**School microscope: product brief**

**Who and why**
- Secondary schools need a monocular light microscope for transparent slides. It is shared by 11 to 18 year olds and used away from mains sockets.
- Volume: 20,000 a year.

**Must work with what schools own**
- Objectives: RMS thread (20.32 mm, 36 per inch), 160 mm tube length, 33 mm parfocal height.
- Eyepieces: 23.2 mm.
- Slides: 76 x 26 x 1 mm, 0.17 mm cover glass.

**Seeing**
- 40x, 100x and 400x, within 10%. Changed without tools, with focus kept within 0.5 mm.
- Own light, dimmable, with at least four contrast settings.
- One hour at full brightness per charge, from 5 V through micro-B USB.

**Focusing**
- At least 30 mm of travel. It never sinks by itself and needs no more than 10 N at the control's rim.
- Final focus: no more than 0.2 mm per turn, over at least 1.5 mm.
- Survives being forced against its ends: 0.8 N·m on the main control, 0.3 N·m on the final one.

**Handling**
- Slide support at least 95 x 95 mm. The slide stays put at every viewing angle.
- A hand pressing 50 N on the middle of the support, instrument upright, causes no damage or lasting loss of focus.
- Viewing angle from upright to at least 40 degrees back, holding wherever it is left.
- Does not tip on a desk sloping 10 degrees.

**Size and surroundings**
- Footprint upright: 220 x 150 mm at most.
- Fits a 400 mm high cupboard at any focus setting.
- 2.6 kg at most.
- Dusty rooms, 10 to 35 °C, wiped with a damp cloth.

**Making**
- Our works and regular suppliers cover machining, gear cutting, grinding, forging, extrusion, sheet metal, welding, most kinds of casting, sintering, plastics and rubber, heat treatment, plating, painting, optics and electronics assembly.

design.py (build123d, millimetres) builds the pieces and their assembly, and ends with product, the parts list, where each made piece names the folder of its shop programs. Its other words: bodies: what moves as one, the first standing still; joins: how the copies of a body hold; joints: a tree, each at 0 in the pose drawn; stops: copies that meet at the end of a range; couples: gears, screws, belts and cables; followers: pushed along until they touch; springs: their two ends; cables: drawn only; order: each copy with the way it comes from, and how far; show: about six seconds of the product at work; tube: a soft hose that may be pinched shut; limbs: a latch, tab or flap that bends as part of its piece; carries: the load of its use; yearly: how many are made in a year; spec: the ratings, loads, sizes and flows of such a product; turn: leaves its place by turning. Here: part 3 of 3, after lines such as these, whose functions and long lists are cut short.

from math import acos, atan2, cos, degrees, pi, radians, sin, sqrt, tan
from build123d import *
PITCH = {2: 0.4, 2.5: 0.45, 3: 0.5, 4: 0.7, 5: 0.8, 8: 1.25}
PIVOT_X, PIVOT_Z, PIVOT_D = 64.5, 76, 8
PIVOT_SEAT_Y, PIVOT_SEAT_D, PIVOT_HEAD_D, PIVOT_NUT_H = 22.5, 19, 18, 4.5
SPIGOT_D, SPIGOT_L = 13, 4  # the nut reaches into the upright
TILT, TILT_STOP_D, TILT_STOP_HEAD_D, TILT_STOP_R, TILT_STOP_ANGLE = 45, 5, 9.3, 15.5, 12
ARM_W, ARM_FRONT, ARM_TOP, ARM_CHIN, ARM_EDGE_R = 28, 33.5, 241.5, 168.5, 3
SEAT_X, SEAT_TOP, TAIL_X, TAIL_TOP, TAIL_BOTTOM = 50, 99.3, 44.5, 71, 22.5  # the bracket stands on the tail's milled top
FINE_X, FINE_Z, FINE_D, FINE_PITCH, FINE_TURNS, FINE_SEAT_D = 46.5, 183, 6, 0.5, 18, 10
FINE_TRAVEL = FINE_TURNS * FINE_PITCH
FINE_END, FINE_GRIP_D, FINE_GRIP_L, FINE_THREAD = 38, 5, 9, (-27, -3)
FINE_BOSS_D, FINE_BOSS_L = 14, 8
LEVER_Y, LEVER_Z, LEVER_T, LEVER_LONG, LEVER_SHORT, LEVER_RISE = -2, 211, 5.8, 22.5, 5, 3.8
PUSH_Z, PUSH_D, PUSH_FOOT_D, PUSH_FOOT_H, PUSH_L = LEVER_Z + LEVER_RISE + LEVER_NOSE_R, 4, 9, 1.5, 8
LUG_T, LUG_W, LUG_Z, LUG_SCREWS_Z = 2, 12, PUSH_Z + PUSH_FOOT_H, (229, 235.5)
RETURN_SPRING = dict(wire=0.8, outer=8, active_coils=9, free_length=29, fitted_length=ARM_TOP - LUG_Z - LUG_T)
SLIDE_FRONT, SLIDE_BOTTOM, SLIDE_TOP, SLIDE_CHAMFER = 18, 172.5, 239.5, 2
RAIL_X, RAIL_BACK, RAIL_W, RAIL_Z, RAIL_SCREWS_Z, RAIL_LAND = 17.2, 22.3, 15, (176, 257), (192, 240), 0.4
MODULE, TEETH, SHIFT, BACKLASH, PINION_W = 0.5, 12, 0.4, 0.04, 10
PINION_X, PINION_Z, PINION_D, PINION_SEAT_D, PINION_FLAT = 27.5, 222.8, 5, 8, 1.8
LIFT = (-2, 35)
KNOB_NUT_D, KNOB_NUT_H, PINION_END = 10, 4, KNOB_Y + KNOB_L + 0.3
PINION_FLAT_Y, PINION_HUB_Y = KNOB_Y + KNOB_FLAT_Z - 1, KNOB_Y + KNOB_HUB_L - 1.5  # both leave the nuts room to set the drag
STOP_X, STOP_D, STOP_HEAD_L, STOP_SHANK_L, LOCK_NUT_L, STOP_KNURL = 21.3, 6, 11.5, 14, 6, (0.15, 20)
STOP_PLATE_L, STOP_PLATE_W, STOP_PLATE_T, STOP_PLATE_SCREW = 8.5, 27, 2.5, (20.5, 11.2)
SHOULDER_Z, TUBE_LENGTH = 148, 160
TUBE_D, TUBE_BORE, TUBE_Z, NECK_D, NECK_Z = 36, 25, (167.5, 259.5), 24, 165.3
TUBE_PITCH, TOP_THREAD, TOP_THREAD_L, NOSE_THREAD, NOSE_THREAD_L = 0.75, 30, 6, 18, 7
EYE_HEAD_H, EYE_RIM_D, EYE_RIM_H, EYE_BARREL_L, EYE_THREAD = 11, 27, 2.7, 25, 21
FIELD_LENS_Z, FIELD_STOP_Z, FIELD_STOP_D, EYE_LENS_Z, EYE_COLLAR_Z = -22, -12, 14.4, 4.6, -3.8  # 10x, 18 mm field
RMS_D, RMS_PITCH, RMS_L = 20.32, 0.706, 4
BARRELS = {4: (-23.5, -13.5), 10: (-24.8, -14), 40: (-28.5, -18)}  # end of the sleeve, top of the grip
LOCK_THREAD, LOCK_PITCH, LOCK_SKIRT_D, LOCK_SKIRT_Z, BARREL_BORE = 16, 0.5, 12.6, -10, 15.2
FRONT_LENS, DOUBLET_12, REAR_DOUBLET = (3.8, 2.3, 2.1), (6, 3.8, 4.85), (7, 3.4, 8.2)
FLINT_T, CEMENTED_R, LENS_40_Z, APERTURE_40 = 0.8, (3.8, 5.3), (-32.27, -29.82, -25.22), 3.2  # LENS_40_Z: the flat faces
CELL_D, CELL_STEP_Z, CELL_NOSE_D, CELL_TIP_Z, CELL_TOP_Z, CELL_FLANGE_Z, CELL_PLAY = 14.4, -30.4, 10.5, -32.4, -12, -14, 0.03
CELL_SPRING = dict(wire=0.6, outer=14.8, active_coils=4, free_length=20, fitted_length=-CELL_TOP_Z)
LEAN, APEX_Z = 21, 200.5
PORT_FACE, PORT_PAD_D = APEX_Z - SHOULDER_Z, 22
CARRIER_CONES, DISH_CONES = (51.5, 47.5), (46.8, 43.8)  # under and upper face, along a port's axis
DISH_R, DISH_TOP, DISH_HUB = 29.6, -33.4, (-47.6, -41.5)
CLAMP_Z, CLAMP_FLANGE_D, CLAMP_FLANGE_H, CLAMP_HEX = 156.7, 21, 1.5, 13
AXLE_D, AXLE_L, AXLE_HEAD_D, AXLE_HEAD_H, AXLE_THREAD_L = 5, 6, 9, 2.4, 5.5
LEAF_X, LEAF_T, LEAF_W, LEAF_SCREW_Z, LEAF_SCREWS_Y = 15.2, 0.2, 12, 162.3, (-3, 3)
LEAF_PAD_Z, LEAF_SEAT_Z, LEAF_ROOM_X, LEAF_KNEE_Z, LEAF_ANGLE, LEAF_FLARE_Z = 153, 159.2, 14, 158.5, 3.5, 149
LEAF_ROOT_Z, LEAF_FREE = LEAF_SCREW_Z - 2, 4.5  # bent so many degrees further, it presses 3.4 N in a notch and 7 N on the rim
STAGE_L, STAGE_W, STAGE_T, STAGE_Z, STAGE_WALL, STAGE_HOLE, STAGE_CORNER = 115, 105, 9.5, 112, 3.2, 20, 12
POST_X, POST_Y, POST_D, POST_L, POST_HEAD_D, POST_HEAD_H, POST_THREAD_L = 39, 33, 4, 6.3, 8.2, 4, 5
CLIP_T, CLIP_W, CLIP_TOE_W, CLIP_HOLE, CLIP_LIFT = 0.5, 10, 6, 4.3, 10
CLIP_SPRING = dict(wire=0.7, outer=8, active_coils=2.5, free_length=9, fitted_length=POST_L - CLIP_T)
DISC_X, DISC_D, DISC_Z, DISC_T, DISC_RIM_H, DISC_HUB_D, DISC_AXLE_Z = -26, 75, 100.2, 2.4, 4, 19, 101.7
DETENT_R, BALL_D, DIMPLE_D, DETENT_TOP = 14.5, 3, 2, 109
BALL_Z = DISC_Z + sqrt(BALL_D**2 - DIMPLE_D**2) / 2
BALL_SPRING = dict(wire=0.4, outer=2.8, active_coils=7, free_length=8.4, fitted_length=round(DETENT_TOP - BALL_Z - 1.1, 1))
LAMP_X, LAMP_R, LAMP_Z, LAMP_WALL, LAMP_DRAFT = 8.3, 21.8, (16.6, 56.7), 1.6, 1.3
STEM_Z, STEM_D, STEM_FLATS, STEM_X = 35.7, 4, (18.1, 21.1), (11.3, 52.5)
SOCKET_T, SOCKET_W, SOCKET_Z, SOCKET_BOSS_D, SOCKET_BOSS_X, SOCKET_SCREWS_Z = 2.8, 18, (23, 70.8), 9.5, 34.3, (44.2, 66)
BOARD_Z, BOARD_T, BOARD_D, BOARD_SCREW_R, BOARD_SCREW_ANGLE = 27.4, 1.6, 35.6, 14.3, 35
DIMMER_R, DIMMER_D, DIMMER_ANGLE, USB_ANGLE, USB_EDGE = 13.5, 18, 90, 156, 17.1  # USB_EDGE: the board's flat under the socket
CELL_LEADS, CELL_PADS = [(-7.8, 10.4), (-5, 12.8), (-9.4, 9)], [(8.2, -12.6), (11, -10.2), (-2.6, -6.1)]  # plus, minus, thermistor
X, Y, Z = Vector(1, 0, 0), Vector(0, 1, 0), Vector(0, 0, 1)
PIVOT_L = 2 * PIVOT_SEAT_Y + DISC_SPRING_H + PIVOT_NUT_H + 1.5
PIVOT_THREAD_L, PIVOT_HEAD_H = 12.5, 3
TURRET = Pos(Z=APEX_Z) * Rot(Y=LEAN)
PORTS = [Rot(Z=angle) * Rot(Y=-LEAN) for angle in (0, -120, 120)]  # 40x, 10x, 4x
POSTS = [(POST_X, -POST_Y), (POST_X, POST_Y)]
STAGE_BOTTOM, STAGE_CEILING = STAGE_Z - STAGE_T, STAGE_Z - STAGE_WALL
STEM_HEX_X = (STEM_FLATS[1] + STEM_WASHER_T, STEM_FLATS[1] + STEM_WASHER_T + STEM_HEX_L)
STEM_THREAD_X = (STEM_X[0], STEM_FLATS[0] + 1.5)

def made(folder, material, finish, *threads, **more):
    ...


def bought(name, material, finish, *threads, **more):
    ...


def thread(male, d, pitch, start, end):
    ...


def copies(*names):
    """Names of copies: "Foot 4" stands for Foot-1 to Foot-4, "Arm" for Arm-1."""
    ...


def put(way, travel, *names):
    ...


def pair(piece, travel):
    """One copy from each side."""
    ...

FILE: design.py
def group(name, first, *steps):
    return {"group": name, "steps": [{"put": copies(first)}, *steps]}


def joint(name, kind, on, moves, at, axis, span=None, **more):
    return {"name": name, "type": kind, "on": on, "moves": moves, "at": list(at), "axis": list(axis), **({"range": list(span)} if span else {}), **more}

WHITE, BLACK, ANODISED, PLASTIC = "#e6e7e3 paint", "black paint", "black anodised", "black plastic"

A380, ALUMINIUM, BRASS, HEADING, SHEET, STRIP = "aluminium A380", "aluminium 6061-T6", "brass C360", "cold-heading steel C10C", "steel DC01", "stainless spring steel 301"
TURRET_AXIS = Vector(sin(radians(LEAN)), 0, cos(radians(LEAN)))
AXIS_10, AXIS_4 = (Plane(TURRET * port).z_dir for port in PORTS[1:])
RMS = thread(True, RMS_D, RMS_PITCH, 1.3, RMS_L)
LOCK_SEAT_THREAD = thread(False, LOCK_THREAD, LOCK_PITCH, 0.9, RMS_L)
FINE_LIFT = LEVER_SHORT * FINE_TRAVEL / 2 / LEVER_LONG
STOP_TIP = RAIL_Z[0] + LIFT[0] - SLIDE_BOTTOM + STOP_PLATE_T  # the stop's tip above the underside of its plate
STOP_OUT, STOP_IN = (round(360 * mm / PITCH[2.5]) for mm in (-STOP_SHANK_L, STOP_SHANK_L - STOP_TIP - LOCK_NUT_L))

LAMP_HOME = round(LAMP_X + STEM_HEX_X[1] - SOCKET_BOSS_X, 1)  # the stem's collar meets the socket
MM_A_DEGREE = radians(MODULE * TEETH / 2)
DOUBLET = "cemented doublet {0} mm, ground to order, edge h7, coated: F2 flat to R {3}, {4} thick, and N-BK7 to R {2}, {1} thick in all"
DIMMER_PART = "thumbwheel potentiometer 10k linear with switch, wheel 18 mm"

product = {
    "name": "Monocular student microscope",
    "yearly": 20000,
    "pieces": {
        "Base": made("base", A380, WHITE),
        "Weight": made("weight", "mild steel S235", "zinc steel"),
        "Foot": made("foot", "rubber NR", "black rubber"),
        "Pivot bolt": made("pivot_bolt", HEADING, "chrome", thread(True, PIVOT_D, PITCH[8], -PIVOT_L, PIVOT_THREAD_L - PIVOT_L)),
        "Pivot nut": made("pivot_nut", BRASS, "chrome", thread(False, PIVOT_D, PITCH[8], -SPIGOT_L, PIVOT_NUT_H)),
        "Arm": made("arm", "aluminium A356", WHITE),
        "Top cover": made("top_cover", SHEET, WHITE),
        "Fine screw": made("fine_screw", "free-cutting steel 11SMnPb30", "steel", thread(True, FINE_D, FINE_PITCH, *FINE_THREAD)),
        "Fine nut": made("fine_nut", BRASS, "brass", thread(False, FINE_D, FINE_PITCH, -6, FINE_BOSS_L)),
        "Fine bush": made("fine_bush", BRASS, "brass"),
        "Collar": made("collar", BRASS, "brass"),
        "Fine knob": made("fine_knob", "ABS", PLASTIC),
        "Lever": made("lever", "sintered steel", "blackened steel"),
        "Lug": made("lug", SHEET, "zinc steel"),
        "Push pin": made("push_pin", HEADING, "blackened steel"),
        "Return spring": made("return_spring", "spring steel", "steel"),
        "Slide": made("slide", ALUMINIUM, "aluminium"),
        "Slide gib": made("slide_gib", "phosphor bronze", "bronze"),
        "Rail gib": made("rail_gib", "phosphor bronze", "bronze"),
        "Pinion": made("pinion", HEADING, "nickel", *[thread(True, 4, PITCH[4], s * PINION_END, s * (PINION_HUB_Y + PITCH[4])) for s in (-1, 1)]),
        "Pinion bush": made("pinion_bush", BRASS, "brass"),
        "Coarse knob": made("coarse_knob", "PA6-GF30", PLASTIC),
        "Knob nut": made("knob_nut", BRASS, "chrome", thread(False, 4, PITCH[4], 0, KNOB_NUT_H)),
        "Stop plate": made("stop_plate", "structural steel S355", "blackened steel", thread(False, 2.5, PITCH[2.5], (STOP_X, 0, 0), (STOP_X, 0, STOP_PLATE_T))),
        "Stop screw": made("stop_screw", BRASS, "chrome", thread(True, 2.5, PITCH[2.5], 1, STOP_SHANK_L)),
        "Lock nut": made("lock_nut", BRASS, "chrome", thread(False, 2.5, PITCH[2.5], 0, LOCK_NUT_L)),
        "Rail": made("rail", BRASS, "brass"),
        "Rack": made("rack", BRASS, "brass"),
        "Body tube": made("body_tube", ALUMINIUM, WHITE, thread(False, TOP_THREAD, TUBE_PITCH, TUBE_Z[1] - TOP_THREAD_L, TUBE_Z[1]),
                          thread(False, NOSE_THREAD, TUBE_PITCH, NECK_Z, NECK_Z + NOSE_THREAD_L + 2), inside=BLACK),
        "Eyepiece tube": made("eyepiece_tube", ALUMINIUM, ANODISED, thread(True, TOP_THREAD, TUBE_PITCH, -TOP_THREAD_L, -1.5)),
        "Eyepiece barrel": made("eyepiece_barrel", ALUMINIUM, ANODISED, thread(False, EYE_THREAD, LOCK_PITCH, -EYE_BARREL_L, FIELD_LENS_Z + 0.5)),
        "Eyepiece spacer": made("eyepiece_spacer", "ABS", PLASTIC),
        "Eyepiece ring": made("eyepiece_ring", ALUMINIUM, ANODISED, thread(True, EYE_THREAD, LOCK_PITCH, -2.5, 0)),
        "Turret dish": made("turret_dish", "zinc", BLACK, thread(False, 3, PITCH[3], *[(TURRET * Pos(Z=h)).position for h in DISH_HUB])),
        "Clamp sleeve": made("clamp_sleeve", BRASS, BLACK, thread(True, NOSE_THREAD, TUBE_PITCH, NECK_Z - CLAMP_Z - 1, NECK_Z - CLAMP_Z + NOSE_THREAD_L)),
        "Turret carrier": made("turret_carrier", "zinc", "chrome", *[thread(False, RMS_D, RMS_PITCH, *[(port * Pos(Z=-t)).position for t in (PORT_FACE, CARRIER_CONES[1])]) for port in PORTS]),
        "Axle screw": made("axle_screw", HEADING, "nickel", thread(True, 3, PITCH[3], -AXLE_L - AXLE_THREAD_L, -AXLE_L)),
        "Detent leaf": made("detent_leaf", STRIP, "stainless steel", flexible=True),
        "Barrel 4x": made("barrel_4x", BRASS, "chrome", RMS, inside=BLACK),
        "Barrel 10x": made("barrel_10x", BRASS, "chrome", RMS, LOCK_SEAT_THREAD),
        "Barrel 40x": made("barrel_40x", BRASS, "chrome", RMS, LOCK_SEAT_THREAD),
        "Lens cell": made("lens_cell", BRASS, "chrome", inside=BLACK),
        "Lens spacer": made("lens_spacer", ALUMINIUM, ANODISED),
        "Lock ring": made("lock_ring", ALUMINIUM, ANODISED, thread(True, LOCK_THREAD, LOCK_PITCH, 0, RMS_L)),
        "Cell spring": made("cell_spring", "spring steel", "steel"),
        "Grip ring": made("grip_ring", "rubber NBR", "black rubber"),
        "Bracket": made("bracket", A380, WHITE),
        "Stage": made("stage", A380, BLACK, thread(False, 3, PITCH[3], (DISC_X, 0, DISC_AXLE_Z), (DISC_X, 0, DISC_AXLE_Z + AXLE_THREAD_L + 1)),
                      *[thread(False, 3, PITCH[3], (x, y, STAGE_BOTTOM + 1), (x, y, STAGE_Z)) for x, y in POSTS]),
        "Clip": made("clip", STRIP, "stainless steel"),
        "Clip post": made("clip_post", HEADING, "chrome", thread(True, 3, PITCH[3], -POST_L - POST_THREAD_L, -POST_L)),
        "Clip spring": made("clip_spring", "stainless steel 304", "stainless steel"),
        "Diaphragm disc": made("diaphragm_disc", "ABS", PLASTIC),
        "Ball spring": made("ball_spring", "spring steel", "steel"),
        "Lamp socket": made("lamp_socket", "ABS", PLASTIC),
        "Lamp shell": made("lamp_shell", "ABS", PLASTIC),
        "Lamp cap": made("lamp_cap", "ABS", PLASTIC),
        "Lamp stem": made("lamp_stem", HEADING, "nickel", thread(True, STEM_D, PITCH[4], *STEM_THREAD_X)),
        "Board": made("board", "FR4", "green"),
        "Friction washer": bought("plastic washer M8, 8.4 x 24 x 2, wide, nylon", "PA6", "white plastic"),
        "Disc spring": bought("disc spring DIN 2093 A, 16 x 8.2 x 0.9, 1010 N", "spring steel", "blackened steel", flexible=True),
        "Drag washer": bought("curved spring washer 5.3 x 14 x 0.4, 1.1 free, 66 N at 0.7 mm", "spring steel", "steel", flexible=True),
        "Thrust washer": bought("large or penny washer ISO7093 M5, 15 x 1, zinc steel", "mild steel", "zinc steel"),
        "Axle washer": bought("curved spring washer 5.3 x 10 x 0.2, 1.0 free, 10 N at 0.7 mm", "spring steel", "steel", flexible=True),
        "Disc washer": bought("curved spring washer 5.3 x 10 x 0.25, 1.05 free, 22 N at 0.7 mm", "spring steel", "steel", flexible=True),
        "Tilt stop screw": bought("countersunk screw ISO 7046 M5 x 12, class 8.8, cross recess", "alloy steel 8.8", "blackened steel", thread(True, TILT_STOP_D, PITCH[5], -2.7, -12)),
        "Lever pivot": bought("shoulder screw 4 x 6, M3, 12.9", "alloy steel 12.9", "blackened steel", thread(True, 3, PITCH[3], -1.5, -7), grams=1.7),
        "Detent button": bought("solid rivet 2 mm, round heads, as set", "mild steel", "nickel"),
        **{name: {"bought": size} for name, size in {
            "Cover screw": "ISO7045 M2x6", "Leaf screw": "ISO7045 M2x5", "Lug screw": "ISO7045 M3x8", "Socket screw": "ISO7045 M2.5x8", "Stage screw": "ISO7045 M3x12",
            "Boss screw": "ISO7045 M3x16", "Collar screw": "ISO4026 M2.5x4", "Rail screw": "ISO10642 M3x8", "Rack screw": "ISO10642 M2.5x6", "Limit screw": "ISO4762 M2.5x6",
            "Bracket screw": "ISO7380 M4x10", "Cap screw": "TAPPING 2.2x9.5", "Stem nut": "ISO10511 M4", "Stem washer": "ISO7089 M4", "Detent ball": "BALL 3",
            "Socket ring": "ORING 4x1.5", "Slide gib screw": "ISO4026 M2.5x5", "Rail gib screw": "ISO4026 M2.5x5"}.items()},
        "Plate screw": {"bought": "ISO7045 M2x6", "finish": "blackened steel"},
        **{name: bought(glass, "glass", "clear glass") for name, glass in {
            "Doublet f20": "achromatic doublet 10 mm, f 20 mm, coated 400-700 nm", "Doublet f28": "achromatic doublet 10 mm, f 28 mm, coated 400-700 nm",
            "Field lens": "singlet lens 20 mm, plano-convex, f 40 mm, glass",
            "Front lens": "plano-convex lens {0} mm, ground to order, edge h7, coated: N-BK7, R {2}, {1} thick".format(*FRONT_LENS),
            "Doublet f12": DOUBLET.format(*DOUBLET_12, CEMENTED_R[0], FLINT_T), "Rear doublet": DOUBLET.format(*REAR_DOUBLET, CEMENTED_R[1], FLINT_T)}.items()},
        "Collector lens": bought("frosted diffusing lens 24 mm, plano-convex, f 39 mm, both faces ground matt", "glass", "frosted glass"),
        "Cell": bought("lithium polymer pouch cell 602030, 3.7 V, 300 mAh, three leads, with protection board and 10k NTC thermistor", "foil pouch, lithium polymer", "silver foil", grams=7.7),
        "Dimmer": bought(DIMMER_PART, "zinc steel", "zinc steel", grams=0.8),
        "Dimmer wheel": bought(DIMMER_PART, "ABS", PLASTIC),
        "Driver": bought("buck-boost constant-current LED driver chip, 3 x 3 x 0.8 mm, 2.7-5.5 V in, analogue dimming input", "silicon in epoxy", PLASTIC, grams=0.02),
        "Driver coil": bought("moulded power inductor 4 x 4 x 2 mm, 4.7 uH, 1 A", "iron powder and copper", PLASTIC, grams=0.16),
    },
    "bodies": {
        "base": copies("Base", "Weight 2", "Foot 4", "Friction washer 2", "Disc spring", "Pivot bolt", "Pivot nut", "Tilt stop screw"),
        "arm": copies("Arm", "Top cover", "Cover screw 2", "Fine nut", "Fine bush", "Lever pivot", "Return spring", "Bracket", "Bracket screw 2", "Stage", "Stage screw 4",
                      "Boss screw", "Clip post 2", "Clip spring 2", "Axle screw-2", "Disc washer", "Ball spring", "Lamp socket", "Socket ring", "Socket screw 2",
                      "Slide gib", "Slide gib screw 3"),
        "fine screw": copies("Fine screw", "Collar", "Collar screw", "Fine knob 2"),
        "lever": copies("Lever"),
        "slide": copies("Slide", "Lug", "Lug screw 2", "Push pin", "Pinion bush 2", "Drag washer 2", "Stop plate", "Plate screw 2", "Rail gib", "Rail gib screw 3"),
        "stop screw": copies("Stop screw"), "lock nut": copies("Lock nut"),
        "pinion": copies("Pinion", "Thrust washer 2", "Coarse knob 2", "Knob nut 2"),
        "tube": copies("Body tube", "Rail", "Rail screw 2", "Rack", "Rack screw", "Limit screw", "Eyepiece tube", "Turret dish", "Clamp sleeve", "Detent leaf", "Detent button",
                       "Leaf screw 2", "Axle screw-1", "Axle washer-1"),
        "eyepiece": copies("Eyepiece barrel", "Doublet f20-1", "Eyepiece spacer", "Field lens", "Eyepiece ring"),
        "turret": copies("Turret carrier", "Barrel 4x", "Barrel 10x", "Barrel 40x", "Doublet f28 2", "Doublet f20-2", "Lens spacer", "Lock ring 2", "Cell spring", "Grip ring 3"),
        "lens cell": copies("Lens cell", "Front lens", "Doublet f12", "Rear doublet"),
        "near clip": ["Clip-1"], "far clip": ["Clip-2"], "disc": ["Diaphragm disc-1"], "ball": ["Detent ball-1"], "dimmer wheel": ["Dimmer wheel-1"],
        "lamp": copies("Lamp shell", "Collector lens", "Lamp stem", "Stem washer 2", "Stem nut", "Board", "Dimmer", "Driver", "Driver coil", "Cell", "Lamp cap", "Cap screw 2"),
    },
    # The pivot bolt, the pinion's ends, the tilt stop, lever pivot, set screws, axle screws and clip posts carry a dry nylon locking patch, which
    # can be reset; the ways, threads and bearings of the focus and the turret get grease; neither is listed
    "joins": [
        *[[copy, "Base-1", "press"] for copy in copies("Foot 4")],
        *[[copy, "Base-1", "glue"] for copy in copies("Weight 2")],
        *[[copy, "Arm-1", "press"] for copy in copies("Fine nut", "Fine bush")],
        *[[copy, "Fine screw-1", "press"] for copy in copies("Fine knob 2")],
        *[[copy, "Slide-1", "press"] for copy in copies("Pinion bush 2")],
        *[[f"Grip ring-{k + 1}", f"Barrel {power}x-1", "snap"] for k, power in enumerate(BARRELS)],  # stretched into their grooves
        *[[copy, "Lens cell-1", "glue"] for copy in copies("Front lens", "Doublet f12", "Rear doublet")],
        ["Doublet f28-1", "Barrel 4x-1", "glue"], ["Collector lens-1", "Lamp shell-1", "glue"],
        ["Cell-1", "Lamp cap-1", "glue"],  # foam tape
        *[[copy, "Board-1", "solder"] for copy in copies("Dimmer", "Driver", "Driver coil")], ["Detent button-1", "Detent leaf-1", "stake"],
    ],
    "joints": [
        joint("tilt", "hinge", "base", "arm", (PIVOT_X, 0, PIVOT_Z), Y, (0, TILT), holds_by=["Friction washer-1", "Arm-1"]),
        joint("fine", "screw", "arm", "fine screw", (FINE_X, 0, FINE_Z), Y, (-180 * FINE_TURNS, 180 * FINE_TURNS), pitch=FINE_PITCH),
        joint("lever", "hinge", "arm", "lever", (FINE_X, LEVER_Y, LEVER_Z), X, (-13, 13)),
        joint("fine lift", "slide", "arm", "slide", (ARM_FRONT, 0, PUSH_Z), Z, (-1.2, 1.2)),
        joint("coarse", "hinge", "slide", "pinion", (PINION_X, 0, PINION_Z), Y, [mm / MM_A_DEGREE for mm in LIFT], holds_by=["Drag washer-1", "Thrust washer-1"]),
        joint("lift", "slide", "slide", "tube", (RAIL_BACK, 0, PINION_Z), Z, LIFT),
        joint("stop", "screw", "slide", "stop screw", (STOP_X, 0, SLIDE_BOTTOM), Z, (STOP_OUT, STOP_IN), pitch=PITCH[2.5], after={"coarse": 90, "lock": -STOP_IN},
              comes_out=True, holds_by=["Lock nut-1", "Stop plate-1"]),
        joint("lock", "screw", "stop screw", "lock nut", (STOP_X, 0, SLIDE_BOTTOM), Z, (-STOP_IN, 0), pitch=PITCH[2.5]),
        joint("eyepiece", "turn-slide", "tube", "eyepiece", (0, 0, SHOULDER_Z + TUBE_LENGTH), Z, range={"slide": [0, 30], "turn": [-180, 180]}, comes_out=True),
        joint("turret", "hinge", "tube", "turret", (0, 0, APEX_Z), TURRET_AXIS, holds_by=["Detent button-1", "Turret carrier-1"]),
        joint("retreat", "slide", "turret", "lens cell", (0, 0, SHOULDER_Z + CELL_FLANGE_Z), Z, (0, LOCK_SKIRT_Z - CELL_TOP_Z)),
        # A clip rocks on the edge of its post's head; it also swings about the post until it meets the arm
        *[joint(name, "ball", "arm", name, (x - POST_HEAD_D / 2, y, STAGE_Z + POST_L), Z, range={"tilt": [0, CLIP_LIFT], "lean": [-0.5, 0.5], "turn": [-3, 3]})
          for name, (x, y) in zip(("near clip", "far clip"), POSTS)],
        joint("diaphragm", "hinge", "arm", "disc", (DISC_X, 0, DISC_Z), Z, holds_by=["Detent ball-1", "Diaphragm disc-1"]),
        joint("ball", "slide", "arm", "ball", (DISC_X - DETENT_R, 0, BALL_Z), Z, (0, 0.5)),
        joint("lamp", "turn-slide", "arm", "lamp", (TAIL_X, 0, STEM_Z), -X, range={"slide": [LAMP_HOME, 28], "turn": [-180, 180]}, comes_out=True, holds_by=["Socket ring-1", "Lamp stem-1"]),
        joint("dimmer", "hinge", "lamp", "dimmer wheel", (LAMP_X, DIMMER_R, BOARD_Z), Z, (0, 270)),
    ],
    "limbs": [{"name": "detent", "of": "Detent leaf-1", "box": [[LEAF_X - 2, -LEAF_W, LEAF_FLARE_Z - 4], [LEAF_X + 4, LEAF_W, LEAF_ROOT_Z]],
               "at": [LEAF_X, 0, LEAF_ROOT_Z], "axis": [0, -1, 0], "range": [-1, 5], "with": ["Detent button-1"]}],
    "stops": [{"joint": name, "at": at, "between": copies(*between)} for name, at, *between in [
        ("tilt", 0, "Arm", "Tilt stop screw"), ("tilt", TILT, "Arm", "Tilt stop screw"),
        ("fine", -180 * FINE_TURNS, "Collar", "Fine nut"), ("fine", 180 * FINE_TURNS, "Collar", "Fine bush"),
        ("stop", STOP_IN, "Lock nut", "Stop plate"), ("lock", 0, "Lock nut", "Stop plate"), ("lock", -STOP_IN, "Lock nut", "Stop screw"),
        ("lift", LIFT[0], "Rail", "Stop screw"), ("lift", LIFT[1], "Limit screw", "Slide"), ("lamp.slide", LAMP_HOME, "Lamp stem", "Lamp socket"),
        ("retreat", 0, "Lens cell", "Barrel 40x"), ("retreat", LOCK_SKIRT_Z - CELL_TOP_Z, "Lens cell", "Lock ring-2")]],
    "couples": [{"follows": "lift", "drive": "coarse", "ratio": MM_A_DEGREE, "between": ["Rack-1", "Pinion-1"]}],
    "followers": [{"joint": name, "between": copies(*between), "toward": -1} for name, *between in [
        ("lever", "Lever", "Collar"), ("fine lift", "Push pin", "Lever"), ("detent", "Detent button", "Turret carrier"), ("ball", "Detent ball", "Diaphragm disc")]],
    "springs": [{"copy": copy, "from": [a, [x, y, low]], "to": [b, [x, y, low + spring["fitted_length"]]]} for copy, spring, a, b, x, y, low in [
        ("Return spring-1", RETURN_SPRING, "slide", "arm", FINE_X, 0, LUG_Z + LUG_T),
        ("Cell spring-1", CELL_SPRING, "lens cell", "turret", 0, 0, SHOULDER_Z + CELL_TOP_Z),
        ("Clip spring-1", CLIP_SPRING, "arm", "near clip", *POSTS[0], STAGE_Z), ("Clip spring-2", CLIP_SPRING, "arm", "far clip", *POSTS[1], STAGE_Z),
        ("Ball spring-1", BALL_SPRING, "ball", "arm", DISC_X - DETENT_R, 0, DETENT_TOP - BALL_SPRING["fitted_length"])]],
    # The cell's leads run its whole length, so that the cap can lie beside the board while they are soldered
    "cables": [{"d": 1, "finish": colour, "through": [["lamp", [LAMP_X + u, v, LAMP_Z[0] + 6], [0, 0, 1]], ["lamp", [LAMP_X + x, y, BOARD_Z], [0, 0, 1]]]}
               for colour, (u, v), (x, y) in zip(("red plastic", PLASTIC, "yellow plastic"), CELL_LEADS, CELL_PADS)],

    "order": [
        group("slide", "Body tube", put(X, 10, "Rail"), put(X, 12, "Rail screw 2"), put(X, 10, "Rack"), put(X, 10, "Rack screw", "Limit screw"), put(Z, 90, "Slide"),
              put(-Z, 70, "Rail gib"), put(Y, 8, "Rail gib screw 3"),
              put(Y, 60, "Pinion"), *pair("Pinion bush", 40), *pair("Drag washer", 22), *pair("Thrust washer", 22), *pair("Coarse knob", 22), *pair("Knob nut", 8),
              put(-Z, 12, "Stop plate"), put(-Z, 12, "Plate screw 2"), group("stop", "Stop screw", put(Z, 12, "Lock nut")), put(-Z, 12, "@stop"),
              put(X, 10, "Lug"), put(X, 12, "Lug screw 2"), put(-Z, 10, "Push pin")),

        group("head", "Arm", put(-Y, 12, "Fine nut"), put(Y, 12, "Fine bush"), put(-X, 25, "Collar"), put(Y, 65, "Fine screw"), put(-X, 15, "Collar screw"),
              put(-X, 22, "Lever"), put(-X, 28, "Lever pivot"), *pair("Fine knob", 22), put(Z, 75, "@slide"),
              put(Z, 75, "Slide gib"), put(Y, 35, "Slide gib screw 3"), put(Z, 25, "Return spring"), put(Z, 10, "Top cover"), put(Z, 10, "Cover screw 2"),
              group("dish", "Turret dish", group("leaf", "Detent leaf", {"put": ["Detent button-1"], "from": [1, 0, 0], "travel": 5}), put(X, 6, "@leaf"), put(X, 8, "Leaf screw 2")),
              put(-Z, 15, "@dish"), put(-Z, 25, "Clamp sleeve"), put(-TURRET_AXIS, 15, "Turret carrier"), put(-TURRET_AXIS, 8, "Axle washer-1"), put(-TURRET_AXIS, 15, "Axle screw-1"),
              group("4x", "Barrel 4x", put(AXIS_4, 8, "Doublet f28-1"), put(-AXIS_4, 14, "Grip ring-1")), put(-AXIS_4, 8, "@4x"),
              group("10x", "Barrel 10x", *[put(AXIS_10, 32, name) for name in ("Doublet f20-2", "Lens spacer", "Doublet f28-2", "Lock ring-1")], put(-AXIS_10, 16, "Grip ring-2")),
              put(-AXIS_10, 8, "@10x"),
              group("40x", "Barrel 40x", put(-Z, 14, "Grip ring-3"), group("cell", "Lens cell", put(-Z, 5, "Front lens"), put(Z, 22, "Doublet f12"), put(Z, 22, "Rear doublet")),
                    *[put(Z, 40, name) for name in ("@cell", "Cell spring", "Lock ring-2")]), put(-Z, 8, "@40x"),
              put(Z, 10, "Eyepiece tube"),
              group("eyepiece", "Eyepiece barrel", *[put(-Z, 36, name) for name in ("Doublet f20-1", "Eyepiece spacer", "Field lens", "Eyepiece ring")]), put(Z, 32, "@eyepiece"),
              group("stage", "Stage", put(Z, 10, "Clip spring 2"), put(Z, 10, "Clip 2"), put(Z, 15, "Clip post 2"),
                    *[put(-Z, 15, name) for name in ("Ball spring", "Detent ball", "Diaphragm disc", "Disc washer", "Axle screw-2", "Bracket")], put(-Z, 20, "Stage screw 4", "Boss screw")),
              put(-X, 110, "@stage"), put(-X, 15, "Bracket screw 2"), group("socket", "Lamp socket", put(X, 5, "Socket ring")), put(-X, 10, "@socket"), put(-X, 12, "Socket screw 2"),
              *pair("Friction washer", 5)),
        {"put": ["Base-1"]}, put(-Z, 16, "Weight 2"), put(-Z, 10, "Foot 4"),
        {"put": ["@head"], "path": [[0, 0, 3], [-60, 0, 30]]}, put(Y, 8, "Disc spring"), put(Y, 58, "Pivot bolt"), put(-Y, 14, "Pivot nut"), put(-Y, 15, "Tilt stop screw"),
        group("lamp", "Lamp shell", put(Z, 8, "Collector lens"), group("stem", "Lamp stem", put(-X, 12, "Stem washer-2")), put(X, 12, "@stem"),
              *[{"put": [copy], "path": [[-8, 0, 0], [-8, 0, -26]]} for copy in copies("Stem washer", "Stem nut")],
              group("board", "Board", put(Z, 8, "Driver", "Driver coil", "Dimmer", "Dimmer wheel")), put(-Z, 20, "@board"),
              group("cap", "Lamp cap", put(Z, 16, "Cell")), put(-Z, 18, "@cap"), put(-Z, 22, "Cap screw 2")),
        put(-X, 30, "@lamp"),
    ],
    "show": [
        {"move": {"coarse": 480, "lamp.slide": LAMP_X, "near clip.tilt": 8, "far clip.tilt": 8}, "seconds": 1.2},
        {"move": {"dimmer": 270, "near clip.tilt": 0, "far clip.tilt": 0}, "light": True, "seconds": 0.6},
        {"move": {"turret": 120, "diaphragm": 144}, "seconds": 1.2},
        {"move": {"coarse": 0}, "seconds": 1},
        {"move": {"fine": -720}, "seconds": 1},
        {"move": {"tilt": 30}, "seconds": 1.2},
    ],
    "carries": [{"on": ["Stage-1"], "newtons": 5}],
    "spec": {"size": [190, 131, 320], "grams": 2250, "volts": 3.7, "watts": 0.65, "run_hours": 1.45,
             "loads": [{"joint": "coarse", "newton_metres": 0.8}, {"joint": "fine", "newton_metres": 0.3}, {"on": "Stage-1", "newtons": 50}],
             "work": [{"drive": "coarse", "by": "finger", "out": "lift", "travel": LIFT[1] - LIFT[0]},
                      {"drive": "fine", "by": "finger", "out": "fine lift", "travel": 2 * FINE_LIFT}]},
}
